**Kick-off: wheeled humanoid for drinks kiosks**

A chain of unattended drinks kiosks wants a two-armed humanoid on wheels that fetches bottles, cups and packets from shelves and serves them at a counter. The chain runs the machines with its own technicians and pays for every repair. We plan 300 a year.

What it must do:
- Carry 5 kg in each hand at once, with the goods up to 450 mm from the machine's centre and anywhere from the floor to 1,800 mm.
- Move goods from a shelf to a counter at right angles to it without driving.
- Hold round goods of 50 to 75 mm diameter in one hand and flat-faced packs in the other. The chain's other hand tools use ISO 9409-1-31.5-4-M5, so ours must too.
- Travel at 1.2 m/s, pass a 700 mm gap and a 1,900 mm door head, and shift sideways along a shelf without turning.
- Run for 8 hours on one charge at 48 V, drawing 180 W on average.
- Weigh no more than 120 kg, for the kiosk floors and the van's lift.

Floors are level and dry, and spills come from above. Customers stand within arm's reach. The machine needs an emergency stop on its body, must not sag or drop goods when power goes, and must not tip. Gaps that close as it moves must respect finger clearances to ISO 13854.

One technician with hand tools should be able to change the battery in 30 minutes with the machine standing, and replace a joint's electronics or cable without scrapping the joint. Spares should be few in kind.

We have our own machine shop, assembly hall and test bay. Regular suppliers cover sheet metal, castings, forgings, extrusions, plastics, rubber, printed parts, gears, heat treatment, finishing and circuit boards.

---

**What the brief asks of the joints**

The worst steady case is both hands loaded, 49 N each. The goods sit 296 mm beyond the wrist, so each wrist axis sees 49 × 0.296 = 14.5 N m plus the hand. The elbow sees 49 × 0.656 = 32 N m plus the forearm. I set a working mass budget of 92.5 kg.

**1. Getting from floor to top shelf: a folding leg**

- A single-stage telescopic column with 650 mm of stroke is at least that tall when shut. On a 280 mm deck the hips would never get below 930 mm.
- A carriage on a fixed mast gets low enough. But the mast stands where the shoulders sweep when the torso turns to the counter.
- A shank of 450 mm and a thigh of 390 mm fold over the base. Hip height runs from 195 + 450 cos 68° + 390 cos 90° = 364 mm to 195 + 450 cos 14° + 390 cos 4° = 1,021 mm.

The shoulders, 385 mm higher, travel from 749 to 1,406 mm. An arm of 350 + 360 + 296 = 1,006 mm covers the rest. The penalty is holding torque at the knee.

**2. Moving along a shelf: four omni wheels**

Two driven wheels with castors must turn away from the shelf to shift sideways. Four driven omni wheels of 160 mm, set on the diagonals, move in any direction. At 1,080 deg/s the rim runs at 18.8 × 0.08 = 1.5 m/s.

Each wheel runs by turns on two rows of rollers, the inner one 249.5 mm out, so the tipping line is only about 249.5 / √2 = 176 mm from the centre. Battery, power parts and an 8 mm steel chassis plate therefore lie low.

**3. Torso and arms**

Waist yaw of ±91° turns from shelf to counter, and ±9° of tilt moves the shoulders sideways. Each arm has seven axes. Six would place the hand, but couldn't move the elbow out of the way in a narrow aisle. With the leg and neck that makes 21 axes.

**4. Nineteen joints, one drive pattern**

A drive made for each axis would fill the technician's van with spares. One hollow pattern in four sizes covers every joint of leg, waist and arms: strain wave reducer, frameless motor, spring-applied brake, two encoders and a driver board. The rating is the lesser of the reducer's own and motor × ratio × 2/3.

| Size | Axes | Motor gives, N m | Reducer, N m | Rated / peak, N m |
|---|---|---|---|---|
| 40 | ankle, knee, hip | 3.1 × 160 × 2/3 = 331 | 382 | 330 / 453 |
| 25 | waist, arm 1 and 2 | 0.9 × 160 × 2/3 = 96 | 87 | 87 / 120 |
| 20 | arm 3 and 4 | 0.5 × 160 × 2/3 = 53 | 52 | 52 / 60 |
| 17 | arm 5 to 7 | 0.25 × 120 × 2/3 = 20 | 24 | 20 / 37 |

Estimated needs, still to be tested, are 326 N m at the knee in full squat, 48 at the elbow and 16.4 at the wrist. The knee's brake holds 4 × 160 = 640 N m before losses. The neck has two bought hollow actuators of 3.5 N m. The head, about 0.5 kg at 60 mm from its nodding axis, asks 0.3 N m and could sag without power, so the nodding actuator has a brake behind it that holds 0.05 × 100 = 5 N m.

**5. Carrying the leg and waist loads**

- Each leg drive bolts to one side of its pivot. An 80 × 100 × 10 bearing on a hollow stub carries the other side and passes the cables.
- The thigh's two members are shallow closed boxes, because a flat plate twists too easily.
- The waist has its own 70 × 100 × 13 crossed roller bearing, so the torso doesn't hang on the reducer.
- The tilt drive works through a 54 mm crank and a rod. At rated torque, near mid-travel, the rod carries about 87 / 0.054 = 1,610 N. Its shoulder screws sit in close-fitting bores, which keeps bending out of the threads.

**6. A slim wrist**

A drive on the wrist's own bending axis would widen the hand. I put it 168 mm up the forearm, with a 21 mm crank and a parallel rod. At 45° and peak torque the rod carries 37 / (0.021 × cos 45°) = 2,490 N. On a 10 × 5 mm bush that is 50 MPa, so the bushes run on hardened sleeves. The wrist bends only ±45°.

**7. Two different hands**

- **Gripper:** an 800 N electric cylinder draws a rack between two gears of 10 mm pitch radius. That gives 4 N m a finger, or 4 / 0.052 = 77 N at each pad. At a friction of 0.7 the two pads hold 108 N against 49. The fingers stay parallel and open to 2 × 52 × sin 56° = 86 mm. The cylinder's screw is self-locking.
- **Suction tool:** an 80 mm cup rated 170 N at 0.6 bar has its pump in the tool, so no hose runs through the arm.

**8. Cables inside, in lengths that can be changed**

The drives' cable tubes have bores of 13 or 15 mm. A 4.5 mm cable with power, CAN and the run signal is plugged from board to board down each arm, beside the wrist camera's lead. These cables twist in short tubes and are wear parts. A power trunk and a service cable run unbroken up the leg.

**9. Stopping near people**

The button starts a controlled ramp. From 1.5 m/s at 0.8 m/s² the base needs 1.9 s. After 2 s the safety relay opens the contactors and the brakes close. Straight ahead the same wheels could reach 1.5 × √2 = 2.1 m/s and need 2.6 s. So the base controller is safety-rated and caps the base at 1.3 m/s in every direction. The base then stops in 1.3 / 0.8 = 1.6 s, with time to spare before the relay opens. If a limit is passed, the controller trips the relay itself. The motion controller is safety-rated too, and is to hold the arms to a speed and force, still to be worked out, that can't injure a customer. The deck dips under the folded leg to leave finger room.

**Making**

- **Covers:** PC-ABS injection mouldings, mostly 2 to 3.6 mm thick. Three hundred sets a year justify moulds. Most walls are drafted, and holes across the pull are drilled in jigs.
- **Head shell:** sintered PA12, because its inner posts and webs wouldn't leave a mould. The visor is chromed ABS.
- **Structural plates and brackets:** milled 7075-T6 where loads are high, 6061-T6 elsewhere.
- **Drive housings, tubes and rings:** turned, with stator bore and bearing seat cut in one chucking.
- **Hip housing, elbow and forearm links:** investment cast A356-T6. They are hollow curved shapes that would waste most of a block. Only their seats, end faces, screw holes and cable ways are machined.
- **Chassis, lids and panels:** laser cut.
- **Gripper gears and rack:** cut from 42CrMo4 and hardened.
- **Bought:** reducers, motors, brakes, bearings, wheels with servos, battery, computer, sensors, cylinder, pump and cup.

**Assembly and service**

1. Build and test each drive on the bench.
2. Fit wheels, power parts, posts, lidar and trough to the chassis. The trough has its seals and drain tube bonded in beforehand.
3. Build the leg with hip and waist, and bolt its pedestals down.
4. Add torso frame, shoulder drives and computer, then the neck.
5. Close the torso and fit the head, then the arms from the shoulder outward.
6. Slide in the battery from behind. Add rear panel, skirts, wheel covers and base shells.

To change the battery, the technician removes the rear shell, rear skirt and panel, then the battery's leads and two screws.

**Check against the brief**

- **5 kg in each hand:** to be tested. The estimated working holds stay within rating, but the knee has only 4 N m to spare in full squat. That is 4 / (9.81 × 0.39) = 1 kg at the hip, and the guard, stop and reserve battery still to come above the knee may weigh more, so the controller closes the knee's brake to hold the squat. The elbow's margin is 4 N m too, so its load must be worked out again from weighed parts. At full stretch, 1.0 m from the shoulder, an arm needs up to 93 N m against 87 rated, so that hold is limited to a minute.
- **Floor to 1,800 mm:** met by the geometry in decision 1. Goods on the floor 450 mm ahead lie at most √(749² + 352² + 200²) = 851 mm from the lowered shoulder, within the arm's 1,006, and those at 1,800 mm are nearer to the raised one. Near the floor the hand must point down, because the base is in the way of a level one.
- **Shelf to counter:** met, ±91°. The waist has no hard stop, so only the controller limits the turn. Yoke and hip need a stop that backs it up, and that is missed. Only 1 mm lies between the hip's rim and the cup that turns in it, so the stop's place is still to be worked out, and so is a buffer for the swing of loaded arms.
- **Goods of 50 to 75 mm:** met for size, 0 to 86 mm. Chilled bottles are wet, and 5 kg needs a friction of 49 / (2 × 77) = 0.32, so the grip is to be tested, and the smooth pads need grooves if it slips. **Flat-faced packs:** to be tested, since a pack held by its side loads the cup across its axis. **Tool face:** met.
- **Speed:** met, 1.3 m/s with the cap. **Sideways travel:** met.
- **Gap and door:** met with the arms drawn in, 578 mm wide and 1,725 mm at its tallest.
- **8 hours:** missed. 48 × 30 / 180 = 8.0 h with nothing in reserve. Aged to 80%, the pack would last 6.4 h, so it must grow to 40 Ah, which gives 0.8 × 48 × 40 / 180 = 8.5 h. Room in the base for a third more cells is still to be found. To be tested.
- **Mass:** the pieces add up to an estimated 106 kg, or 110 with the larger battery. That is over my 92.5 kg budget. The 10 kg left below 120 must take the guard, stop and reserve battery as well as the estimate's error, so the limit isn't shown to be kept. To be weighed, and lightened if it goes over.
- **Tipping:** 10 kg at 450 mm tips with 98 × 0.274 = 27 N m. The outstretched arms add to that, and the base alone, about 40 kg, resists with 69. But many poses within the joint ranges would tip the robot, so safety depends on the controller refusing them. To be tested. The safety-rated motion controller works out the tipping moment from the joint angles, with each hand taken both as empty and as loaded, adds that of a stop at 0.8 m/s², and stops the machine short of those poses. With the centre of mass at 800 mm, such a stop alone uses up 800 × 0.8 / 9.81 = 65 mm of the 176 to the tipping line. If power fails at speed, the wheels' 3 N m parking brakes slow 106 kg at 4 × 3 / (0.08 × √2 × 106) = 1.0 m/s², so the controller must reckon with that instead.
- **Power loss:** missed by the suction tool. The 19 body drives and the nodding actuator brake, and the gripper locks. The neck's other axis has no brake, but it stands upright, so nothing sags there. The cup relies on its pump's check valve. To be tested. A leaky pack would still drop, so the pump needs a reserve battery, its size to be worked out.
- **Emergency stop on the body:** met, on the back.
- **Customers within reach:** missed until the arms' limits of speed and force are worked out.
- **Finger gaps:** missed. There are 25 mm under the folded leg, but less round the ankle hub, where the gap never closes. To be tested to ISO 13854. The folding shank also passes 1 mm inside the thigh's members, which would shear a finger, so the leg needs a flexible guard inside its bend, from knee to hip. How it folds while the knee bends from 10° to 158° is still to be worked out. The gaps at elbows and wrists narrow as these bend, and each must be worked out too, with a guard or a smaller range where it traps a finger.
- **Spills:** missed at the lidar and at the deck's seams. The one between the base's front and rear shells and the one round the trough are open by 0.6 mm, and lie over fuses, safety relay and converter. Each needs a rubber strip, bonded under one edge, on which the other rests. The lidar's well has no floor, and the 0.5 mm gap round the lidar leads into the base, so it needs a rubber ring. Elsewhere the covers shed drips. The back's slots lie on a slope that would catch them, so a moulded hood reaches 5 mm past their lower edge. The rear panel's slots stand 12 mm behind the shell's edge, the chest's holes lie under its overhang, and the thigh covers have no vents, as no drive sits behind them. The slots for the ankle pedestals, in the trough's lowest floor, would let water through between the pedestals' legs onto the power parts. Rubber seals close them, and a tube drains the trough through the chassis. To be tested.
- **Battery in 30 minutes:** to be tested. **Joint repair:** to be tested. Boards and arm cables unplug, but the leg's trunk is one length with spliced drops. How a technician draws in and splices a new one with hand tools must be worked out, or the drops need plugs.
- **Few spares:** met for the 19 joints of leg, waist and arms, with four drive sizes and two driver boards. The neck adds two kinds of actuator, one with a brake and one without.

Extreme leg poses ask an estimated 417 N m of the knee and 340 of the ankle, over rated but under peak. The motors can't hold them for long, so the controller closes the brakes whenever the leg stands still. Only 36 N m of the knee's peak is left for moving, so whether it can rise from those poses must be worked out, or the controller must refuse them.

The model that follows lacks the 40 Ah pack, the waist's stop, the pump's reserve battery, the strips under the deck's seams, the lidar's ring, the leg's guard, safe finger gaps at elbows and wrists, and the arms' limits of speed and force, and can't be released without them.

design.py (build123d, millimetres) builds the pieces and their assembly, and ends with product, the parts list, where each made piece names the folder of its shop programs. Its other words: bodies: what moves as one, the first standing still; joins: how the copies of a body hold; joints: a tree, each at 0 in the pose drawn; loops: pins that close a linkage; couples: gears, screws, belts and cables; rolls: how it runs on the floor; cables: drawn only; order: each copy with the way it comes from, and how far; show: about six seconds of the product at work; along: threaded on before the wire is fixed; yearly: how many are made in a year; spec: the ratings, loads, sizes and flows of such a product; drives: what moves each axis; tools: tool points with their payload. Part 1 of 6:

FILE: design.py
"""X is the robot's right, y its front, z up. The pieces of a link are drawn in that link's frame, with the leg
straight, the torso upright and the arm hanging. The left arm is the right one turned half round."""

import math
from bisect import bisect
from collections import defaultdict
from functools import cache
from itertools import accumulate

from build123d import *


# Skeleton
ANKLE_Y, ANKLE_Z = 125, 195  # ankle axis, in front of the middle of the base and above the floor
SHANK, THIGH = 450, 390
TILT_Z, SHOULDER_Z, NOD_Z = 125, 385, 562  # axes above the hip
SHOULDER_X = 200
UPPER_ARM, FOREARM = 350, 360
LEG_POSE = {"ankle": 31, "knee": -55, "hip": 24}
LEG_RANGE = {"ankle": (14, 68), "knee": (-158, -10), "hip": (-43, 90)}
ARM_POSE = {"left": (-96, 1, -19, 138, 0, 43, -22), "right": (-98, 0, -16, 134, 0, 43, -20)}
ARM_RANGE = ((-172, 172), (-2, 182), (-167, 167), (-107, 147), (-167, 167), (-45, 45), (-88, 88))
YAW_RANGE, TILT_RANGE, NECK_RANGE, NOD_RANGE = (-91, 91), (-9, 9), (-87, 87), (-28, 12)
SIDES = {"left": -1, "right": 1}

# Fits and fasteners. Cap screws are class 12.9, and all screws in metal have threadlocker
WALL, BIG_WALL = 2.5, 3.5  # mouldings
DRAFT = math.tan(math.radians(1.5))
LEAD_IN, GLUE_LINE = 0.3, 0.1
STOCK = 0.8  # on the faces of a casting that a drive seats on
SLIP, BOND, PRESS = 0.03, 0.05, 0.02  # on the diameter: play of a pilot, a glue gap, a press fit
JOURNAL, BUSH_GRIP = 0.01, 0.06  # oversize of a shaft under a ball bearing (ISO 286 k6), and of a wrapped bush
PITCH = {2.5: 0.45, 3: 0.5, 4: 0.7, 5: 0.8, 6: 1.0, 8: 1.25}
CLEAR = {2.5: 2.9, 3: 3.4, 4: 4.5, 5: 5.5, 6: 6.6, 8: 9.0}
HEAD = {2.5: 4.5, 3: 5.5, 4: 7.0, 5: 8.5, 6: 10.0, 8: 13.0}  # ISO 4762
KEY = {2.5: 2.0, 3: 2.5, 4: 3.0, 5: 4.0, 6: 5.0, 8: 6.0}
FLATS = {2.5: 5.0, 4: 7.0, 5: 8.0}  # of hexagon standoffs
HEAD_ROOM = 0.6  # a counterbore over its head
WELL_D = 8  # screw wells in the covers

# Rows of a skin: height, x from and to, y from and to, fullness, parting.

# Base
BASE_ROWS = [(138, -289, 289, -289, 289, 2.6, 0), (180, -288, 288, -288, 288, 2.6, 0), (280, -287, 287, -287, 287, 2.6, 0)]
BASE_EDGE = 62
HUMP_ROWS = [
    (215, -196, 196, 10, 280, 2.2, 110),
    (262, -170, 170, 30, 279, 2.1, 135),
    (286, -112, 112, 110, 278, 2, 185),
    (304, -50, 50, 188, 276, 2, 232),
]
SKIRT_ROWS = [(24.8, -285, 285, -285, 285, 2.6, 0), (130, -287, 287, -287, 287, 2.6, 0), (220, -289, 289, -289, 289, 2.6, 0)]
SKIRT_EDGE, SKIRT_WALL = 14, 3.6
ARCH_W, ARCH_TOP, ARCH_LIP = 196, 208, (12, 1.5)  # the last: width and height of the flare round each arch
SEAM, FINE_SEAM = 0.6, 0.4
GROOVE_W, GROOVE_DEEP = 1.2, 0.6  # seams that are moulded in
TROUGH_W, TROUGH_Y, TROUGH_R = 214, (-215, 201), 12
TROUGH_FLOOR = [(-260, 254), (60, 119), (240, 119)]  # y, z
BED_LINE = [(-320, 224), (-150, 260), (130, 260), (210, 320)]  # y, z: the deck dips under the folded leg, and leaves 25 for a finger (ISO 13854)
BED_W, BED_FLANK, BED_R = 252, 35, 40  # width of its floor, slope of its flanks, blend between them
LIDAR_Y, LIDAR_Z, LIDAR_D = 239, 284, 44
PANEL_W, PANEL_Z = 170, (84, 212)
SONAR_D, SONAR_Z, SONAR_ANGLE = 18, 196, 24  # each side of a wheel

# Leg
LEG_X, SHANK_R, SHANK_WAIST = 80, 67, 46  # outer face of a shank plate, its ends, its middle
THIGH_X, THIGH_T, THIGH_R = 81, 12, (63, 71)  # inner face, thickness, radius at knee and hip
THIGH_ROWS = [
    (-68, -68, 68, -40, 40, 3.2, 0),
    (30, -68, 68, -40, 40, 3.2, 0),
    (200, -71, 71, -42, 42, 3.2, 0),
    (360, -76, 76, -46, 46, 3.2, 0),
    (466, -76, 76, -46, 46, 3.2, 0),
]
THIGH_RIM = 87
THIGH_WELLS = [(y, z) for z, half in ((42, 48), (332, 54)) for y in (-half, half)]
HIP_R, WAIST_R, WAIST_Z = 74, 64, 96

# Torso
TORSO_ROWS = [
    (90, -88, 88, -80, 80, 3.4, 0),
    (150, -97, 97, -85, 89, 3.3, 0),
    (210, -109, 109, -93, 102, 3.1, 0),
    (250, -122, 122, -102, 114, 3.0, 0),
    (300, -139, 139, -107, 114, 3.0, 0),
    (350, -146, 146, -107, 107, 3.2, 0),
    (400, -146, 146, -102, 98, 3.2, 0),
    (436, -135, 135, -91, 88, 3.0, 0),
    (460, -106, 106, -76, 73, 2.8, 0),
    (480, -76, 76, -61, 58, 2.6, 0),
]
OVAL_X, OVAL_Z, OVAL_W, OVAL_H = (118, 146), 363, 106, 152  # black shoulder plates
SCREEN_W, SCREEN_H, SCREEN_T, SCREEN_Y, SCREEN_Z, SCREEN_LEAN = 76, 134, 9, 94.5, 362, 10  # on the chest
BAR_W, BAR_H, BAR_T, BAR_Z, BAR_Y = 152, 30, 15, 246, {1: 102, -1: 90}  # camera bars, front and back
BAR_EYES, BAR_BEZEL = 62, (20, 1)  # the last: diameter and height of the rim round each lens
BAR_MESH = (6, 17, 3, 2)
STOP_Y, STOP_Z = -97, 395
VENT_Z, VENT_PITCH, VENT_W, VENT_H = 456, 20, 17, 4  # five slots under the collar
HOOD_W, HOOD_T, HOOD_RISE = 104, 2.4, 4.2  # width and thickness of the ledge that keeps drips out of them, and its height over their middle
GRILLE_AT, GRILLE_WAY, GRILLE_D = (117, 54, 252), (1, 0.3, -0.35), 8
PORT_Y, PORT_Z, PORT_D = 20, (160, 232), 4.5  # small holes in the chest's flanks
TORSO_WELLS = [(x, z) for z, half in ((170, 58), (404, 94)) for x in (-half, half)]
FRAME_Y, FRAME_T = 56, 8  # inner face and thickness of the torso's front and back plates

# Neck and head
NECK_R = 42
HEAD_ROWS = [
    (508, -34, 34, -20, 84, (2.0, 2.3), 30),
    (530, -54, 54, -58, 93, (2.0, 2.3), 12),
    (555, -64, 64, -73, 96, (2.0, 2.3), 4),
    (585, -70, 70, -82, 96, (2.1, 2.3), 0),
    (615, -73, 73, -86, 93, (2.2, 2.2), 0),
    (704, -73, 73, -86, 90, (2.2, 2.2), 0),
]
CROWN = 78
JAW_LINE = [(-120, 551), (-30, 545), (40, 527), (120, 521)]  # y, z
JAW_BAND, BROW_Z, BROW_D = 12, 666, 3  # the set-back band along the jaw; the microphone's hole in the forehead
VISOR_LINE = [(-38, 720), (-20, 692), (14, 662), (37, 622), (48, 580), (60, 548), (80, 532), (120, 528)]
FACE_LINE = [(0, 646), (32, 642), (46, 628), (42, 596), (27, 566), (0, 558)]  # x, z
FACE_Y, VISOR_TILT = 80, 25
EYE_X, EYE_Z, EYE_D = 30, 626, 15
EAR_Y, EAR_Z, EAR_D = -8, 618, 36

# Arm
SHOULDER_R, SHOULDER_HALF = 50, 40  # black barrel
FORK_DEPTH = 30  # of the white fork, below the shoulder's axis
FOOT_R = 44  # the disc that turns in the shoulder plate
UPPER_ROWS = [
    (-200, -43, 43, -43, 43, 2, 0),
    (-160, -47, 47, -50, 50, 2.1, 0),
    (-112, -51, 51, -59, 59, 2.3, 0),
    (-60, -52, 52, -68, 68, 2.7, 0),
    (-14, -52, 52, -73, 73, 3, 0),
    (52, -52, 52, -73, 73, 3, 0),
]
UPPER_WELLS = [(-74, 44), (-177, 39)]  # z, and y of the seat
UPPER_RING_Z, UPPER_CAP = -96, (-14, 34, 46)  # the seam round the arm; height and half axes of the oval one on each cheek of the fork
FORE_ROWS = [
    (-301, -51, 51, -29, 29, 3.4, 0),
    (-280, -54, 53, -34, 34, 3.4, 0),
    (-230, -58, 53, -38, 38, 3.4, 0),
    (-185, -60, 53, -40, 40, 3.4, 0),
    (-138, -55, 49, -40, 40, 3.0, 0),
    (-110, -44, 43, -38.5, 38.5, 2.2, 0),
    (-86, -38.5, 38.5, -38.5, 38.5, 2, 0),
]
BRIDGE_Y, ROLL_PLATE_Y = 6, 24  # half thickness of the forearm's cross bar, half width of its plate on the fifth drive
FORE_WELLS = [(x, BRIDGE_Y, -255) for x in (-10, 10)]  # x, y of the seat, z
FORE_PORT, FORE_PORT_D = (19, -142), 6.5  # y and z of the hole in the outer flank, behind which each half has a third screw
FORE_FACET, FORE_RING_Z = (39, -182, 1.3), -92  # y, z and slope of the flat on front and back; the seam round the elbow's end
CHEEK_X, CHEEK_T, CHEEK_R = 40, 6, 28
WRIST_R, WRIST_HALF = 46, 34
ELBOW_R, ELBOW_X = 40.5, (-55, 33, 34, 54)  # barrel from and to, blade from and to
ELBOW_ROWS = [
    (-338, -50, -31, -31, 31, 2.6, 0),
    (-310, -52, -30, -25, 25, 2.4, 0),
    (-290, -52, -27, -21, 21, 2.2, 0),
    (-260, -47, -10, -20.5, 20.5, 2, 0),
    (-232, -42, 16, -28.5, 28.5, 2, 0),
    (-214, -41, 34, -38, 38, 2, 0),
    (-201, -41, 41, -41, 41, 2, 0),
]
LINK_ROWS = [
    (-85, -37.5, 37.5, -37.5, 37.5, 2, 0),
    (-68, -37, 42, -36, 36, 2, 0),
    (-54, -33, 47.5, -33.5, 33.5, 2.1, 0),
    (-42, -22, 52, -30, 30, 2.3, 0),
    (-28, 4, 52, -29, 29, 2.8, 0),
    (-12, 20, 49, -32, 32, 3.2, 0),
]


# ---- Sculpted bodies


def section(x, y0, y1, z0, z1, n, mid, slope, side):
    """The outline across X at x: y0 to y1 wide at height mid, z0 to z1 high. n: 2 an ellipse, 3 full, 6 nearly square; (above, below) if they differ. Both halves lean in from mid by slope, the draft."""
    y, half, edges = (y0 + y1) / 2, (y1 - y0) / 2, []
    for high, power in zip((z1 - mid, z0 - mid), n if isinstance(n, tuple) else (n, n)):
        if abs(high) < 1e-6:
            edges.append(Edge.make_line((x, y1, mid), (x, y0, mid)))
            continue
        lean = min(slope * abs(high), 0.6 * half)
        turns = [k * math.pi / 400 for k in range(401)]
        rise = [abs(math.sin(t)) ** (2 / power) if 0 < k < 400 else 0 for k, t in enumerate(turns)]
        fine = [Vector(x, y + (half - lean * r) * math.copysign(abs(math.cos(t)) ** (2 / power), math.cos(t)), mid + high * r) for t, r in zip(turns, rise)]
        run = [0, *accumulate((b - a).length for a, b in zip(fine, fine[1:]))]
        spots = [(bisect(run, s := run[-1] * k / 12) - 1, s) for k in range(1, 12)]
        points = [fine[0], *(fine[i] + (fine[i + 1] - fine[i]) * ((s - run[i]) / (run[i + 1] - run[i])) for i, s in spots), fine[-1]]
        ways = [Vector(0, -lean, way * high).normalized() * (run[-1] / 12) for way in (1, -1)]
        edges.append(Edge.make_spline(points, ways, parameters=list(range(13)), scale=False))
    return Wire([edges[side < 0], Edge.make_line((x, y0, mid), (x, y1, mid))] if side else edges)


def rounded(s, depth, how):
    """Rows that close the end s over depth: a "dome", a barrel about "y" or "z" (which narrows at its tip, for draft), or "flat" with an edge of that radius."""
    x, y0, y1, z0, z1, n, mid = s
    y, out = (y0 + y1) / 2, []
    for f in (0.12, 0.2, 0.3, 0.4, 0.5, 0.6, 0.7, 0.8, 0.87, 0.93, 0.97, 0.99, 1):
        fy, fz = {"dome": (f, f), "y": (1, f), "z": (f, 1 - (1 - f) ** 4 * 1.3), "flat": (1, 1)}[how]
        edge = abs(depth) * (1 - f) * (how == "flat")
        out.append((x + depth * (1 - math.sqrt(1 - f * f)), y + (y0 - y) * fy + edge, y + (y1 - y) * fy - edge, mid + (z0 - mid) * fz + edge, mid + (z1 - mid) * fz - edge, n, mid))
    return out


def even(rows):
    """Rows at even steps, on curves that pass through the given ones and never overshoot them: a loft through uneven sections bulges."""
    flat = [(*r[:5], *(r[5] if isinstance(r[5], tuple) else (r[5], r[5])), r[6]) for r in rows]
    steps = [math.hypot(b[0] - a[0], max(abs(v - u) for u, v in zip(a[1:5], b[1:5]))) for a, b in zip(flat, flat[1:])]
    rates = [[(v - u) / h for u, v in zip(a, b)] for a, b, h in zip(flat, flat[1:], steps)]
    slopes = [rates[0], *([2 * p * q / (p + q) if p * q > 0 else 0 for p, q in zip(a, b)] for a, b in zip(rates, rates[1:])), rates[-1]]
    out, count = [], min(max(round(sum(steps) / 15), 20), 40)
    for i in range(count):
        s, k = i * sum(steps) / (count - 1), 0
        while k < len(steps) - 1 and s > steps[k]:
            s, k = s - steps[k], k + 1
        t, h = s / steps[k], steps[k]
        r = [(1 + 2 * t) * (1 - t) ** 2 * a + t * (1 - t) ** 2 * h * p + t * t * (3 - 2 * t) * b + t * t * (t - 1) * h * q for a, b, p, q in zip(flat[k], flat[k + 1], slopes[k], slopes[k + 1])]
        out.append((*r[:5], (r[5], r[6]), r[7]))
    return out


def laid(rows, wall, start, end, past):
    rows = [(*r[:5], r[5] if len(r) > 5 else 2.5, r[6] if len(r) > 6 else (r[3] + r[4]) / 2) for r in rows]
    if wall:
        slope = lambda k, i: (rows[min(k + 1, len(rows) - 1)][i] - rows[max(k - 1, 0)][i]) / (rows[min(k + 1, len(rows) - 1)][0] - rows[max(k - 1, 0)][0])
        rows = [(r[0], *(r[i] + wall * math.hypot(1, slope(k, i)) * (1 if i % 2 else -1) for i in range(1, 5)), *r[5:]) for k, r in enumerate(rows)]
    for way, how in ((1, start), (-1, end)):
        first, rest = (rows[0], rows[1:]) if way > 0 else (rows[-1], rows[-2::-1])
        first = (first[0] + way * (wall if how else -past * bool(wall)), *first[1:])
        rows = ((rounded(first, way * max(how[0] - wall, 1), how[1]) if how else [first]) + rest)[::way]
    return even(rows)


def body(rows, wall=0.0, start=None, end=None, side=0, past=1.0, draft=1.5, at=Plane.XY):
    """A smooth solid along X through rows (x, y0, y1, z0, z1, n, mid); n and mid may be left off; mid = z0 (a flat bottom) is for solid bodies with square or dome ends only.
    start, end: (depth, "dome", "y", "z" or "flat") closes that end inside the first or last x, round or with an edge radius, and the next row lies further in than depth; None cuts it square and leaves it open.
    With wall: the room inside, which runs past an open end. side: 1 or -1 gives only what lies above or below mid; a room then reaches 1 past it, so that a half shell is the one less the other. at: where X, Y and Z lie."""
    rows = [(*r[:6], r[6] - side * bool(wall)) for r in laid(rows, wall, start, end, past)]
    near = [(rows[max(k - 1, 0)], rows[min(k + 1, len(rows) - 1)]) for k in range(len(rows))]
    steep = [min(math.hypot(1, max(abs(b[1] - a[1]), abs(b[2] - a[2])) / (b[0] - a[0])), 4) for a, b in near]
    return Solid.make_loft([at * section(*r, math.tan(math.radians(draft)) * s, side) for r, s in zip(rows, steep)])


# ---- Features

UPRIGHT = Plane((0, 0, 0), x_dir=(0, 0, 1), z_dir=(0, 1, 0))  # rows run up, halves part at y = 0
BOTTOM = (Align.CENTER, Align.CENTER, Align.MIN)
HALF_TURN = Rot(0, 0, 180)
X, Y, Z = Vector(1, 0, 0), Vector(0, 1, 0), Vector(0, 0, 1)


def facing(way, x=0, y=0, z=0):
    """A place whose z looks along way; its x is level."""
    way = Vector(way).normalized()
    return Plane((x, y, z), x_dir=X if abs(way.Z) > 0.999 else Z.cross(way), z_dir=way).location


def along(place, way=Z):
    """A direction of a place, seen from outside it."""
    return (place * Pos(way)).position - place.position


def circle_of(place, pcd, count, start=None):
    """Places on a bolt circle; the first lies half a pitch from x."""
    start = 180 / count if start is None else start
    return [place * Rot(0, 0, start + 360 * k / count) * Pos(pcd / 2, 0, 0) for k in range(count)]


def round_about(z, r, count):
    """Places that look outward from the z axis."""
    return [Rot(0, 0, 360 * (k + 0.5) / count) * facing(X, r, 0, z) for k in range(count)]


def cut(*solids):
    add(list(solids), mode=Mode.SUBTRACT)


def block(x0, x1, y0, y1, z0, z1):
    return Solid.make_box(x1 - x0, y1 - y0, z1 - z0, Plane((x0, y0, z0)))


def rod(place, d, z0, z1):
    return Solid.make_cylinder(d / 2, z1 - z0, Plane(place * Pos(0, 0, z0)))


def spun(*profile, place=Location()):
    """A solid of revolution through (r, z) corners; a third number chamfers that corner."""
    corners, points = [Vector(p[0], 0, p[1]) for p in profile], []
    for k, corner in enumerate(corners):
        if len(profile[k]) > 2:
            points += [corner + (corners[j % len(corners)] - corner).normalized() * profile[k][2] for j in (k - 1, k + 1)]
        else:
            points.append(corner)
    return Solid.revolve(Face(Wire.make_polygon(points)), 360, Axis.Z).moved(place)


def ring(bore, d, z0, z1, edge=0.0, place=Location()):
    broken = (edge,) if edge else ()
    return spun((bore / 2, z0), (d / 2, z0, *broken), (d / 2, z1, *broken), (bore / 2, z1), place=place)


def rounded_outline(w, h, r, z=0):
    face = Face.make_rect(w, h, Plane.XY.offset(z))
    return face.fillet_2d(r, face.vertices()).outer_wire()


def pocket(place, w, h, r, t=0.0, length=60, slope=DRAFT):
    """A drafted pocket from its floor outward, grown by t."""
    ends = [(t, -t), (t + slope * (length + t), length)]
    return Solid.make_loft([rounded_outline(w + 2 * g, h + 2 * g, r + g, z) for g, z in ends], ruled=True).moved(place)


def well(place, t=0.0, d=WELL_D, length=70):
    """A drafted round well from its floor outward, grown by t."""
    rims = [Wire([Edge.make_circle(d / 2 + t + DRAFT * z, Plane.XY.offset(z - t), a, a + 180) for a in (0, 180)]) for z in (0, length)]
    return Solid.make_loft(rims, ruled=True).moved(place)


def drafted_end(z, way, pull):
    """What lies beyond an end face at z that falls away along the pull."""
    return block(-200, 200, -200, 200, 0, 30).moved(facing(Z * way + pull * DRAFT / 2, 0, 0, z))


def side_prism(line, back, half=200):
    """All that a curve and the corners back to its start enclose in the side view."""
    curve = Edge.make_spline([Vector(-half, y, z) for y, z in line])
    rest = Wire.make_polygon([(-half, y, z) for y, z in (line[-1], *back, line[0])], close=False)
    return Solid.extrude(Face(Wire([curve, *rest.edges()])), X * 2 * half)


def tapped(places, m, depth, through=False):
    """Threads below the places; a blind one is drilled three pitches deeper."""
    core, end = (m - PITCH[m]) / 2, -depth - 3 * PITCH[m]
    hole = rod(Location(), m, -depth, 0) if through else spun((0, 0), (m / 2, 0), (m / 2, -depth), (core, -depth), (core, end), (0, end))
    cut(*[hole.moved(p) for p in places])


def drilled(places, m, depth, sunk=0.0):
    """Clearance holes below the places where screw heads bear, counterbored by sunk above them."""
    r, wide = CLEAR[m] / 2, (HEAD[m] + HEAD_ROOM) / 2
    hole = spun((0, -depth), (r, -depth), (r, 0), (wide, 0), (wide, sunk), (0, sunk)) if sunk else rod(Location(), 2 * r, -depth, 0.5)
    cut(*[hole.moved(p) for p in places])


def lowered(places, by):
    return [p * Pos(0, 0, -by) for p in places]


def hollow(form, wall=WALL):
    """A moulded skin: form(t) is the body at t under its outside."""
    add(form(0))
    cut(form(wall))


# ---- Covers of the base

DECK_Z = BASE_ROWS[-1][0]
DECK_SEAT, BED_SEAT = 261.5, 232.5  # tops of the posts under the deck, and of the two under its dip
DECK_SCREWS = {end: [Pos(way * x, end * y, z + BIG_WALL) for x, y, z in ((190, 40, DECK_SEAT), (106, 233, seat)) for way in (-1, 1)] for end, seat in ((1, DECK_SEAT), (-1, BED_SEAT))}
LIDAR_SEAT = Pos(0, LIDAR_Y, LIDAR_Z)
LIDAR_PLATE_T = 4  # the lidar stands on posts of its own, clear of the shell
LIDAR_SCREWS = circle_of(LIDAR_SEAT * facing(-Z, 0, 0, -LIDAR_PLATE_T), 32, 2, 0)
LIDAR_POSTS = [LIDAR_SEAT * Pos(x, -3) for x in (-34, 34)]
CLEARANCE = 25  # under the skirts
CHASSIS_Z, CHASSIS_T = CLEARANCE + BIG_WALL, 8
SKIRT_INSERTS = [facing(-Z, x, 250, CLEARANCE) for x in (-95, 95)]  # their screws come down through the chassis, with the shells off
ARCH_INSERTS = [Rot(0, 0, 45) * facing(-Z, 256, y, CLEARANCE) for y in (-88, 88)]
SKIRT_INSERT_HOLE = 5.6
TROUGH_MIDDLE = Pos(0, sum(TROUGH_Y) / 2, 0)
TRUNK_HOLE = facing(-X, -TROUGH_W / 2 - 5, ANKLE_Y, ANKLE_Z)
TRUNK_HOLE_D = 24
TROUGH_L = TROUGH_Y[1] - TROUGH_Y[0]
TROUGH_SCREWS = [Pos(x, y, TROUGH_FLOOR[1][1]) for x in (-40, 40) for y in (76, 180)]
DRAIN, DRAIN_TUBE, DRAIN_LIP = Pos(0, 163, TROUGH_FLOOR[1][1]), (6, 8, 91), 1.5  # the tube's bore, outside and length; the floor left over its end. It passes the chassis beside the brake chopper
PEDESTAL_SLOT = (THIGH_T + 2, 127)
PEDESTAL_SEALS = [Pos(way * (THIGH_X + THIGH_T / 2), ANKLE_Y, TROUGH_FLOOR[1][1]) for way in (-1, 1)]


def sonar_place(angle):
    """Where the base's side lies in that direction, looking outward."""
    (z0, _, a0, *_), (z1, _, a1, _, _, n, _) = BASE_ROWS[:2]
    c, s = math.cos(math.radians(angle)), math.sin(math.radians(angle))
    r = (a0 + (a1 - a0) * (SONAR_Z - z0) / (z1 - z0)) / (abs(c) ** n + abs(s) ** n) ** (1 / n)
    return facing((math.copysign(abs(c) ** (n - 1), c), math.copysign(abs(s) ** (n - 1), s), 0), r * c, r * s, SONAR_Z)


SONARS = {end: [sonar_place(end * (corner + way * SONAR_ANGLE)) for corner in (45, 135) for way in (-1, 1)] for end in (1, -1)}


def arch(angle, grow=0.0):
    """The opening in front of a wheel: round above, drafted below."""
    r, z, lean = ARCH_W / 2 + grow, ARCH_TOP - ARCH_W / 2, math.radians(3)
    sides = [Vector(215, way * r * math.cos(lean), z + r * math.sin(lean)) for way in (-1, 1)]
    feet = [Vector(215, way * (r / math.cos(lean) + z * math.tan(lean)), 0) for way in (1, -1)]
    rim = Wire([Edge.make_three_point_arc(sides[0], (215, 0, z + r), sides[1]), *Wire.make_polygon([sides[1], *feet, sides[0]], close=False).edges()])
    return Solid.extrude(Face(rim), X * 125).moved(Rot(0, 0, angle))


@cache
def base_form(t):
    return body(BASE_ROWS, t, end=(BASE_EDGE, "flat"), draft=0, at=UPRIGHT)


def leg_bed(t):
    """The room above the deck's dip, and t under it."""
    half, high = BED_W / 2 + t * math.tan(math.radians(BED_FLANK / 2)), 100
    top = half + high / math.tan(math.radians(BED_FLANK))
    across = Face(Wire.make_polygon([(-half, 0, 0), (half, 0, 0), (top, 0, high), (-top, 0, high)]))
    across = across.fillet_2d(BED_R + t, across.vertices().group_by(Axis.Z)[0]).outer_wire()
    return Solid.make_loft([across.moved(Pos(0, y, z - t)) for y, z in BED_LINE], ruled=True)


@cache
def base_rear_form(t):
    return base_form(t).cut(leg_bed(t)).cut(*[well(p, t, WELL_D + 2) for p in DECK_SCREWS[-1]])


@cache
def base_front_form(t):
    rows = [(z - 0.85 * t, x0 + 0.6 * t, x1 - 0.6 * t, y0 + 0.6 * t, y1 - 0.75 * t, *rest) for z, x0, x1, y0, y1, *rest in HUMP_ROWS]
    hump = body(rows, end=(6, "flat"), draft=0, at=UPRIGHT)
    return base_form(t).fuse(hump).cut(leg_bed(t)).cut(well(LIDAR_SEAT, t, LIDAR_D + 1), *[well(p, t, WELL_D + 2) for p in DECK_SCREWS[1]])


def trough_opening():
    grow = WALL + SEAM
    return pocket(TROUGH_MIDDLE * facing(-Z, 0, 0, HUMP_ROWS[-1][0] + 1), TROUGH_W + 2 * grow, TROUGH_L + 2 * grow, TROUGH_R + grow, length=100, slope=DRAFT / 2)


def panel_opening():
    return pocket(facing(-Y, 0, -270, sum(PANEL_Z) / 2), PANEL_W, PANEL_Z[1] - PANEL_Z[0], 12, length=45, slope=0)


def arch_seams(*angles):
    """From the top of each wheel's arch up over the edge of the deck."""
    return [block(230, 350, -GROOVE_W / 2, GROOVE_W / 2, ARCH_TOP - 5, DECK_Z - 4).moved(Rot(0, 0, a)).cut(base_form(GROOVE_DEEP)) for a in angles]


def arch_lips(*angles):
    wide, high = ARCH_LIP
    return [(arch(a, wide) & base_form(-high)).cut(base_form(BIG_WALL / 2), block(-350, 350, -350, 350, 0, BASE_ROWS[0][0])) for a in angles]


def hump_lip():
    """It closes the hump down to the trough's rim."""
    grow, foot = 2 * WALL, DECK_Z - 3
    wall = pocket(TROUGH_MIDDLE * Pos(0, 0, foot), TROUGH_W + 2 * grow, TROUGH_L + 2 * grow, TROUGH_R + grow)
    return (wall & block(-150, 150, TROUGH_Y[1] - 30, 300, foot, 350)) & base_front_form(BIG_WALL / 2)


def lidar_opening():
    return rod(LIDAR_SEAT, LIDAR_D + 10, -10, 1)


def base_front_moulding():
    with BuildPart(mode=Mode.PRIVATE) as shell:
        hollow(base_front_form, BIG_WALL)
        add([*arch_lips(45, 135), hump_lip()])
        cut(block(-350, 350, -350, SEAM / 2, 0, 350), trough_opening(), arch(45), arch(135))
        cut(lidar_opening(), *arch_seams(45, 135))
        drilled(DECK_SCREWS[1], 4, 5)
    return shell.part


def base_rear_moulding():
    with BuildPart(mode=Mode.PRIVATE) as shell:
        hollow(base_rear_form, BIG_WALL)
        add(arch_lips(-45, -135))
        cut(block(-350, 350, -SEAM / 2, 350, 0, 350), trough_opening(), arch(-45), arch(-135), panel_opening())
        cut(*arch_seams(-45, -135))
        drilled(DECK_SCREWS[-1], 4, 5)
    return shell.part


def make_base_front_shell():
    with BuildPart() as shell:
        add(base_front_moulding())
        cut(*[rod(p, SONAR_D, -10, 10) for p in SONARS[1]])
    return shell.part


def make_base_rear_shell():
    with BuildPart() as shell:
        add(base_rear_moulding())
        cut(*[rod(p, SONAR_D, -10, 10) for p in SONARS[-1]])
    return shell.part


@cache
def skirt_form(t):
    return body(SKIRT_ROWS, t, start=(SKIRT_EDGE, "flat"), draft=0, at=UPRIGHT)


def make_skirt():
    with BuildPart() as skirt:
        hollow(skirt_form, SKIRT_WALL)
        add(block(-150, 150, 243, 320, CLEARANCE, BASE_ROWS[0][0] - SEAM), mode=Mode.INTERSECT)
        cut(arch(45), arch(135))
        cut(*[rod(p, SKIRT_INSERT_HOLE, -5, 1) for p in SKIRT_INSERTS])
    return skirt.part


def make_rear_skirt():
    with BuildPart() as skirt:
        add(make_skirt())
        cut(panel_opening().moved(HALF_TURN))
    return skirt.part


def wheel_slot():
    return block(200, 287, -76, 76, 0, 50).moved(Rot(0, 0, 45))


def make_wheel_cover():
    with BuildPart() as cover:
        hollow(skirt_form, SKIRT_WALL)
        add(arch(45, -SEAM) & block(246, 350, -150, 150, CLEARANCE, 300).moved(Rot(0, 0, 45)), mode=Mode.INTERSECT)
        cut(wheel_slot())
        cut(*[rod(p, SKIRT_INSERT_HOLE, -5, 1) for p in ARCH_INSERTS])
    return cover.part


@cache
def trough_form(t):
    grow = WALL - t
    walls = pocket(TROUGH_MIDDLE * facing(-Z, 0, 0, DECK_Z - 1 + t), TROUGH_W + 2 * grow, TROUGH_L + 2 * grow, TROUGH_R + grow, length=180, slope=-DRAFT / 2)
    floor = Wire.make_polygon([(-150, y, z - grow) for y, z in TROUGH_FLOOR] + [(-150, 240, 0), (-150, -260, 0)])
    return walls.cut(Solid.extrude(Face(floor), X * 300))


def trough_moulding():
    with BuildPart(mode=Mode.PRIVATE) as trough:
        hollow(trough_form)
        cut(leg_bed(1))
        cut(*[pocket(p * Pos(0, 0, -19), *PEDESTAL_SLOT, 1, length=30, slope=0) for p in PEDESTAL_SEALS])  # for the pedestals
        add(spun((0, -1), (6.2, -1), (6, -12), (0, -12), place=DRAIN))
        cut(rod(DRAIN, DRAIN_TUBE[0], -DRAIN_LIP - 0.5, 1), rod(DRAIN, DRAIN_TUBE[1] + BOND, -13, -DRAIN_LIP))
        drilled(TROUGH_SCREWS, 4, 5)
    return trough.part


def make_trough():
    with BuildPart() as trough:
        add(trough_moulding())
        cut(rod(TRUNK_HOLE, TRUNK_HOLE_D, -12, 0))
    return trough.part


# ---- Covers of the leg

WEB_Y, WEB_T, WEB_L = 30, 10, 130  # the shank's two cross webs
SHANK_SCREWS = [facing(Y, x, WEB_Y + WEB_T + WALL, SHANK / 2 + z) for x in (-48, 48) for z in (-45, 45)]


def shank_outline(grow=0.0):
    """The side view of the shank: a barrel at each end, and a slimmer middle."""
    r, half = SHANK_R + grow, SHANK_WAIST + grow
    with BuildSketch(Plane.YZ, mode=Mode.PRIVATE) as side:
        with Locations((0, 0), (0, SHANK)):
            Circle(r)
        Rectangle(2 * half, SHANK, align=(Align.CENTER, Align.MIN))
        fillet([v for v in side.vertices() if abs(abs(v.X) - half) < 0.01], 120 - grow)
    return side.sketch.face()


@cache
def shank_form(t):
    form = Solid.extrude(shank_outline(WALL + 0.3 - t).moved(Pos(-LEG_X - t, 0, 0)), X * 2 * (LEG_X + t))
    return form.cut(*[well(p, t) for p in SHANK_SCREWS])


def make_shank_cover():
    with BuildPart() as cover:
        hollow(shank_form)
        cut(block(-100, 100, -100, SEAM / 2, -100, SHANK + 100))
        drilled(SHANK_SCREWS, 3, 4)
    return cover.part


THIGH_SCREWS = [facing(X, THIGH_X + THIGH_T + WALL, y, z) for y, z in THIGH_WELLS]


@cache
def thigh_form(t):
    side = Plane((THIGH_RIM, 0, 0), x_dir=Z, z_dir=X)
    form = body(THIGH_ROWS, t, start=(THIGH_ROWS[0][2] - 1, "dome"), end=(THIGH_ROWS[-1][2] - 1, "dome"), side=1, at=side)
    return form.cut(*[well(p, t) for p in THIGH_SCREWS])


def make_thigh_cover():
    with BuildPart() as cover:
        hollow(thigh_form)
        drilled(THIGH_SCREWS, 3, 4)
    return cover.part


# ---- Covers of the torso

COLLAR_Z = TORSO_ROWS[-1][0]
SCREEN_SEAT = facing(Y, 0, SCREEN_Y, SCREEN_Z) * Rot(-SCREEN_LEAN, 0, 0)
BAR_SEAT = {end: facing(Y * end, 0, end * BAR_Y[end], BAR_Z) for end in (1, -1)}
STOP_SEAT = facing(-Y, 0, STOP_Y, STOP_Z)
BACK_SCREWS = [facing(-Y, x, -FRAME_Y - FRAME_T - WALL, z) for x, z in TORSO_WELLS]
CHEST_INSERTS = [facing(Y, x, FRAME_Y + FRAME_T + WALL, z) for half, z in ((68, BAR_Z), (10, 404)) for x in (-half, half)]  # under camera bar and screen
CHEST_SCREWS = [facing(-Y, p.position.X, FRAME_Y, p.position.Z) for p in CHEST_INSERTS]  # driven from behind, with the back shell off
INSERT_HOLE = 4.6
BAR_SCREWS = [facing(-Z, x, 0, -WALL) for x in (-36, 36)]  # from inside the shells
SCREEN_SCREWS = [facing(-Z, 0, y, -WALL) for y in (-57, 57)]
GRILLES = [facing((way * GRILLE_WAY[0], *GRILLE_WAY[1:]), way * GRILLE_AT[0], *GRILLE_AT[1:]) for way in (-1, 1)]


def torso_half(t, end):
    half = body([*TORSO_ROWS[:-1], (COLLAR_Z + 0.2, *TORSO_ROWS[-1][1:])], t, end=(4, "flat"), side=end, at=UPRIGHT)
    return half.cut(drafted_end(COLLAR_Z - t, 1, Y * end), pocket(BAR_SEAT[end], BAR_W + 1, BAR_H + 1, BAR_H / 2, t))


@cache
def chest_form(t):
    recess = pocket(SCREEN_SEAT, SCREEN_W + 1, SCREEN_H + 1, 5, t, 20, math.tan(math.radians(SCREEN_LEAN + 2)))
    return torso_half(t, 1).cut(recess).cut(*[well(p, t) for p in CHEST_INSERTS])


@cache
def back_form(t):
    return torso_half(t, -1).cut(well(STOP_SEAT, t, 42), *[well(p, t) for p in BACK_SCREWS])


def torso_openings():
    """Neck and shoulders, which both shells share."""
    ovals = [pocket(facing(X * way, way * 110, 0, OVAL_Z), OVAL_W + 2, OVAL_H + 2, OVAL_W / 2, length=45, slope=0) for way in (-1, 1)]
    return [rod(Location(), 2 * NECK_R, COLLAR_Z - 12, COLLAR_Z + 6), *ovals]


def chest_moulding():
    with BuildPart(mode=Mode.PRIVATE) as shell:
        hollow(chest_form)
        cut(*torso_openings())
        cut(*[rod(facing(Y, 0, 80, z), 14, 0, 30) for z in (BAR_Z, SCREEN_Z)])  # leads of camera bar and screen
        cut(*[rod(p, INSERT_HOLE, -4, 1) for p in CHEST_INSERTS])
        cut(*[rod(facing(Y, *(SCREEN_SEAT * p).position), 4.1, -1, 4) for p in SCREEN_SCREWS])
        drilled([BAR_SEAT[1] * p for p in BAR_SCREWS], 3, 4)
    return shell.part


def make_chest_shell():
    with BuildPart() as shell:
        add(chest_moulding())
        cut(*[rod(hole, GRILLE_D, -10, 10) for p in GRILLES for hole in (p, *circle_of(p, 25, 6))])
        cut(*[rod(facing(X * way, 0, PORT_Y, z), PORT_D, 80, 130) for way in (-1, 1) for z in PORT_Z])
    return shell.part


def make_back_shell():
    with BuildPart() as shell:
        hollow(back_form)
        add(pocket(facing(-Y, 0, -66, VENT_Z + HOOD_RISE), HOOD_W, HOOD_T, 1, length=20, slope=-DRAFT).cut(back_form(WALL)))
        cut(*torso_openings())
        cut(*[pocket(facing(-Y, k * VENT_PITCH, -66, VENT_Z), VENT_W, VENT_H, 1.5, length=20) for k in range(-2, 3)])
        cut(rod(BAR_SEAT[-1], 14, -5, 1), rod(STOP_SEAT, 22.3, -5, 1))  # IEC 60947-5-1 panel hole
        drilled(BACK_SCREWS + [BAR_SEAT[-1] * p for p in BAR_SCREWS], 3, 4)
    return shell.part


OVAL_SCREWS = [facing(X, OVAL_X[0] + WALL, y, 322) for y in (-20, 20)]


@cache
def oval_form(t):
    depth = OVAL_X[1] - OVAL_X[0]
    tray = pocket(facing(X, OVAL_X[0] - t, 0, OVAL_Z), OVAL_W - 2 * t, OVAL_H - 2 * t, OVAL_W / 2 - 1 - t, length=depth, slope=-DRAFT)
    return tray.fillet(5 - t, tray.faces().sort_by(Axis.X)[-1].edges()).cut(*[well(p, t) for p in OVAL_SCREWS])


def make_shoulder_plate():
    with BuildPart() as plate:
        hollow(oval_form)
        cut(rod(facing(X, OVAL_X[0], 0, SHOULDER_Z), 2 * FOOT_R + 2, 5, 30))
        drilled(OVAL_SCREWS, 3, 4)
    return plate.part


# ---- Neck and head

VISOR_WAY = Y.rotate(Axis.X, VISOR_TILT)
COLLAR_ROWS = [(72, 56, -1), (47, 47, 11)]  # half width, half depth, height
COLLAR_RIM = (66.5, 54.5)
NECK_YOKE_X = 28  # outer faces of the neck's yoke
SLEEVE_Z, SLEEVE_RIM = (COLLAR_Z + 11.5, NOD_Z + 10), 0.1
SLEEVE_SCREWS = [facing(X, NECK_YOKE_X + WALL, y, 512) for y in (-12, 12)]


@cache
def collar_form(t):
    rims = [Wire([Edge.make_ellipse(a - 0.3 * t, b - 0.5 * t, Plane.XY.offset(COLLAR_Z + z - t))]) for a, b, z in COLLAR_ROWS]
    return Solid.make_loft(rims, ruled=True)


def under_collar():
    return block(-150, 150, -150, 150, COLLAR_Z - 50, COLLAR_Z + 5).cut(*[drafted_end(COLLAR_Z, 1, Y * end) for end in (1, -1)])


def make_collar():
    with BuildPart() as collar:
        hollow(collar_form)
        extrude(Face(Wire([Edge.make_ellipse(*COLLAR_RIM)])), amount=NOD_Z, mode=Mode.INTERSECT)
        cut(under_collar(), rod(Location(), 2 * NECK_R - 4, COLLAR_Z, NOD_Z), block(-90, 90, -90, FINE_SEAM / 2, 0, NOD_Z))
    return collar.part


@cache
def sleeve_form(t):
    return rod(Location(), 2 * (NECK_R - t), SLEEVE_Z[0] - t, SLEEVE_Z[1] + t).moved(HALF_TURN).cut(*[well(p, t) for p in SLEEVE_SCREWS])


def make_neck_sleeve():
    with BuildPart() as sleeve:
        hollow(sleeve_form)
        cut(block(-60, SLEEVE_RIM, -60, 60, COLLAR_Z, NOD_Z + 20), *[drafted_end(z, way, X) for z, way in zip(SLEEVE_Z, (-1, 1))])
        drilled(SLEEVE_SCREWS, 3, 4)
    return sleeve.part


@cache
def head_form(t):
    return body(HEAD_ROWS, t, end=(CROWN, "dome"), draft=0, at=UPRIGHT)


def visor_field(shift=0.0):
    return side_prism(VISOR_LINE, [(120, 720)]).moved(Pos(0, shift, shift))


def face_field(grow=0.0):
    """The shield of the face, seen along the way that the visor leaves its mould."""
    middle = Vector(0, FACE_Y, (FACE_LINE[0][1] + FACE_LINE[-1][1]) / 2)
    points = [Vector(x, FACE_Y, z) for x, z in FACE_LINE + [(-x, z) for x, z in FACE_LINE[-2:0:-1]]]
    rim = Edge.make_spline([p + (p - middle).normalized() * grow - VISOR_WAY * 40 for p in points], periodic=True)
    return Solid.extrude(Face(Wire([rim])), VISOR_WAY * 80)


EYES = [facing(Y, x, 0, EYE_Z) for x in (-EYE_X, EYE_X)]
HEAD_SCREWS = [facing(Y, x, 31, 650) for x in (-9, 9)]  # reached with the visor off
MAGNET_D, MAGNET_T = 6, 3
MAGNETS = [facing(VISOR_WAY, *at) for at in ((-44, 56, 572), (44, 56, 572), (0, 42, 676))]  # three pairs hold the visor


def visor_posts():
    """They reach forward from the shell; the visor's bosses stand in their cups."""
    post = spun((0, -8), (5.8, -8), (5.8, 1.5), (4.8, 1.5, 0.4), (4.8, 0), (MAGNET_D / 2 + GLUE_LINE, 0), (MAGNET_D / 2 + GLUE_LINE, -MAGNET_T), (0, -MAGNET_T))
    stems = [rod(p, 9, -length, -7) for p, length in zip(MAGNETS, (22, 22, 62))]
    stays = [block(*sorted((way * 42, way * 70)), 34, 42, 559, 571) & head_form(1) for way in (-1, 1)]
    return [*[post.moved(p) for p in MAGNETS], *stems, *stays]


def make_head_shell():
    with BuildPart() as shell:
        add(head_form(0))
        webs = [block(-90, 90, -1.5, 1.5, -150, -28).moved(HEAD_SCREWS[0]), *[block(-1.5, 1.5, 0, 70, -150, -17).moved(p) for p in HEAD_SCREWS]]
        cut(head_form(WALL).cut(*[rod(p, 9, -120, -3) for p in HEAD_SCREWS], *webs))
        cut(visor_field(), side_prism(JAW_LINE, [(120, 480), (-120, 480)]))
        cut(*[ring(EAR_D - 3, EAR_D, 65, 75, place=facing(X * way, 0, EAR_Y, EAR_Z)).cut(head_form(1)) for way in (-1, 1)])
        cut(side_prism(JAW_LINE, [(120, 505), (-120, 505)]).moved(Pos(0, 0, JAW_BAND)).cut(head_form(1)))
        add(visor_posts())
        cut(*[rod(p, 2.3, -16, 0) for p in HEAD_SCREWS])
        cut(visor_field(-0.4) & block(-4, 4, -60, 0, 680, 720))  # room for the scar of the visor's gate
    return shell.part


def make_visor():
    with BuildPart() as visor:
        bore = MAGNET_D / 2 + GLUE_LINE
        add(head_form(0))
        cut(head_form(WALL).cut(*[spun((bore, 0), (4.5, 0), (4.8, 32), (bore - 0.3, 32), place=p) for p in MAGNETS]))
        add(visor_field(GLUE_LINE), mode=Mode.INTERSECT)
        cut(face_field(), rod(facing(VISOR_WAY, 0, 76, BROW_Z), BROW_D, -10, 10))
    return visor.part


def face_moulding():
    with BuildPart(mode=Mode.PRIVATE) as plate:
        hollow(head_form)
        add(face_field(-GLUE_LINE), mode=Mode.INTERSECT)
    return plate.part


def make_face_plate():
    with BuildPart() as plate:
        add(face_moulding())
        cut(*[rod(p, EYE_D, 40, 120) for p in EYES])
    return plate.part


# ---- Covers of the arm

SHOULDER_RING_R = SHOULDER_R - WALL - BOND  # the cover halves are screwed to this ring
SHOULDER_SCREW = Pos(0, SHOULDER_HALF - 4.2, SHOULDER_R - 0.7)
SHOULDER_RIB_R = 43.2  # rests on the motor housing


def make_shoulder_cover():
    with BuildPart() as cover:
        add(ring(2 * (SHOULDER_R - WALL), 2 * SHOULDER_R, -SHOULDER_HALF, SHOULDER_HALF, 1, facing(Y)))
        rib = spun((SHOULDER_RIB_R, -20.5), (SHOULDER_R - 2, -20.8), (SHOULDER_R - 2, -19.2), (SHOULDER_RIB_R, -19.5), place=facing(Y))
        add(rib & block(0, 60, -60, 60, 0, 60).moved(Rot(0, -45, 0)))
        cut(block(-60, 60, -60, 60, -60, FINE_SEAM / 2), block(-60, -41, -60, 60, -60, 60))
        drilled([SHOULDER_SCREW], 3, 4, 2)
    return cover.part


def make_shoulder_lower_cover():
    with BuildPart() as cover:
        add(make_shoulder_cover().mirror(Plane.XY))
    return cover.part


UPPER_SCREWS = [facing(Y, 0, y + WALL, z) for z, y in UPPER_WELLS]


@cache
def upper_form(t):
    return body(UPPER_ROWS, t, end=(UPPER_ROWS[-1][0], "dome"), side=1, at=UPRIGHT).cut(*[well(p, t) for p in UPPER_SCREWS])


def fine_seam():
    return block(-100, 100, -5, FINE_SEAM / 2, -400, 100)


def upper_slot():
    """The fork in which the black shoulder turns."""
    return pocket(facing(X, -60, 0, 20), 2 * SHOULDER_HALF + 2, 2 * (FORK_DEPTH + 20), 10, length=120, slope=0)


def make_upper_arm_cover():
    z, a, b = UPPER_CAP
    with BuildPart() as cover:
        hollow(upper_form)
        cut(upper_slot(), fine_seam())
        with BuildSketch(Plane(facing(Y, 0, SHOULDER_HALF + 2, z)), mode=Mode.PRIVATE) as oval:
            Ellipse(a, b)
            Ellipse(a - GROOVE_W, b - GROOVE_W, mode=Mode.SUBTRACT)
        seams = [Solid.extrude(oval.sketch.face(), Y * 40), block(-70, 70, 0, 70, UPPER_RING_Z, UPPER_RING_Z + GROOVE_W)]
        cut(*[seam.cut(upper_form(GROOVE_DEEP)) for seam in seams])
        drilled(UPPER_SCREWS, 3, 4)
    return cover.part


FORE_SCREWS = [facing(Y, x, y + WALL, z) for x, y, z in FORE_WELLS]
FORE_FRAME_X, FORE_RIB_T = 26, 2  # the frame's outer face, and the rib that lies on it
FORE_RIB_SCREWS = [facing(X, FORE_FRAME_X + FORE_RIB_T, way * FORE_PORT[0], FORE_PORT[1]) for way in (1, -1)]


@cache
def fore_form(t):
    form = body(FORE_ROWS, t, start=(8, "flat"), side=1, at=UPRIGHT).cut(drafted_end(FORE_ROWS[0][0] + 0.3 + t, -1, Y))
    facet = block(-70, 70, -t, 20, -130, 130).moved(Pos(0, *FORE_FACET[:2]) * Rot(-FORE_FACET[2], 0, 0))
    return form.cut(facet).cut(*[well(p, t) for p in FORE_SCREWS])


def fore_slots():
    """Drafted ways for the two cheeks, the rod and the cable."""

    def slot(x0, x1, y, deep):
        return pocket(facing(-Y, (x0 + x1) / 2, y, FORE_ROWS[0][0]), x1 - x0, 2 * deep, 0.3, length=y + 5, slope=DRAFT / 2)

    return [slot(WRIST_HALF, 60, 40, 12), slot(-60, -WRIST_HALF, 40, 12), slot(WRIST_HALF - 0.5, CHEEK_X - 0.3, 40, 22), slot(-12, 12, 22, 6)]


def forearm_moulding():
    y, z = FORE_PORT
    with BuildPart(mode=Mode.PRIVATE) as cover:
        hollow(fore_form)
        rib = [(y - 5, FORE_RIB_T - 0.2, 9), (ROLL_PLATE_Y, FORE_RIB_T, 13), (y + 25, FORE_RIB_T + 0.8, 21)]  # y, thickness, width
        add(Solid.make_loft([Wire.make_rect(w, t, UPRIGHT.offset(at)).moved(Pos(FORE_FRAME_X + FORE_RIB_T / 2, 0, z)) for at, t, w in rib], ruled=True) & fore_form(1))
        cut(*fore_slots(), fine_seam(), ring(2 * (FORE_ROWS[-1][2] - GROOVE_DEEP), 90, FORE_RING_Z - GROOVE_W / 2, FORE_RING_Z + GROOVE_W / 2))
        drilled(FORE_SCREWS, 3, 4)
    return cover.part

def make_forearm_front_cover():
    with BuildPart() as cover:
        add(forearm_moulding())
        cut(rod(FORE_RIB_SCREWS[0], FORE_PORT_D, 5, 40))
        drilled(FORE_RIB_SCREWS[:1], 3, FORE_RIB_T)
    return cover.part


def make_forearm_back_cover():
    with BuildPart() as cover:
        add(make_forearm_front_cover().mirror(Plane.XZ))
    return cover.part


# ---- Joint drives: one pattern in four sizes

PILOT, LEAD_HOLE, LEAD_SLOT = 2, 10, 4.5  # height of a spigot; the way of the motor's leads, which are laid in from the side
LEAD_ANGLE = -10  # on the driver board
BOARD_T, BOARD_HOLE, BOARD_NOTCH, POST_H, BRAKE_FLANGE, CORD, TUBE_WALL = 1.6, 15, 4, 5, 2, 1, 1
LIP_BITE, TUBE_LEAD_IN = 0.25, (0.35, 1)  # of the seal on the cable tube; depth and length of the taper that leads the tube through it
DISC_T, DISC_PLAY = 1.2, 0.1  # the brake's disc, and the gap on each side of it
WAVE_T, WAVE_H, WAVE_FREE, WAVES = 0.3, 1.5, 3, 3  # the washer's strip, its height fitted and free
SNAP_T, SNAP_W, SNAP_GROOVE, SNAP_DEPTH, SEAL_L = 1.2, 1.75, 1.3, 0.25, 3  # snap rings, their grooves, the seal in the rotor shaft
BRAKE_HUB, PLUG_RECESS, TUBE_SEAT = 5, 4, 6  # along the rotor shaft: the brake's hub, the room of the front snap ring, the bore of the tube's bearing
SPACER_PLAY, SHOULDER_RELIEF = 0.1, 0.2  # of the wave generator's spacer on the shaft; the journal ends so far short of it
ROTOR_HOLES = (46, 8, 12)  # circle, number and size of the holes that lighten the largest rotor shaft
CHIP_H, READ_GAP, POLE = 0.9, 0.4, 1.28  # the encoder chips, their gap to the rings, and the width of pole that they read
OUTPUT_PAIRS, ROTOR_PAIRS, OUTPUT_RING_D, ROTOR_TRACK, TRACK_T, RING_LIP = 32, 44, 29, (33, 39), 1.5, 0.7
BEARINGS = {"6702": (15, 21, 4), "6703": (17, 23, 4), "6705": (25, 32, 4), "6706": (30, 37, 4), "16002": (15, 32, 8), "6806": (30, 42, 7), "6816": (80, 100, 10)}
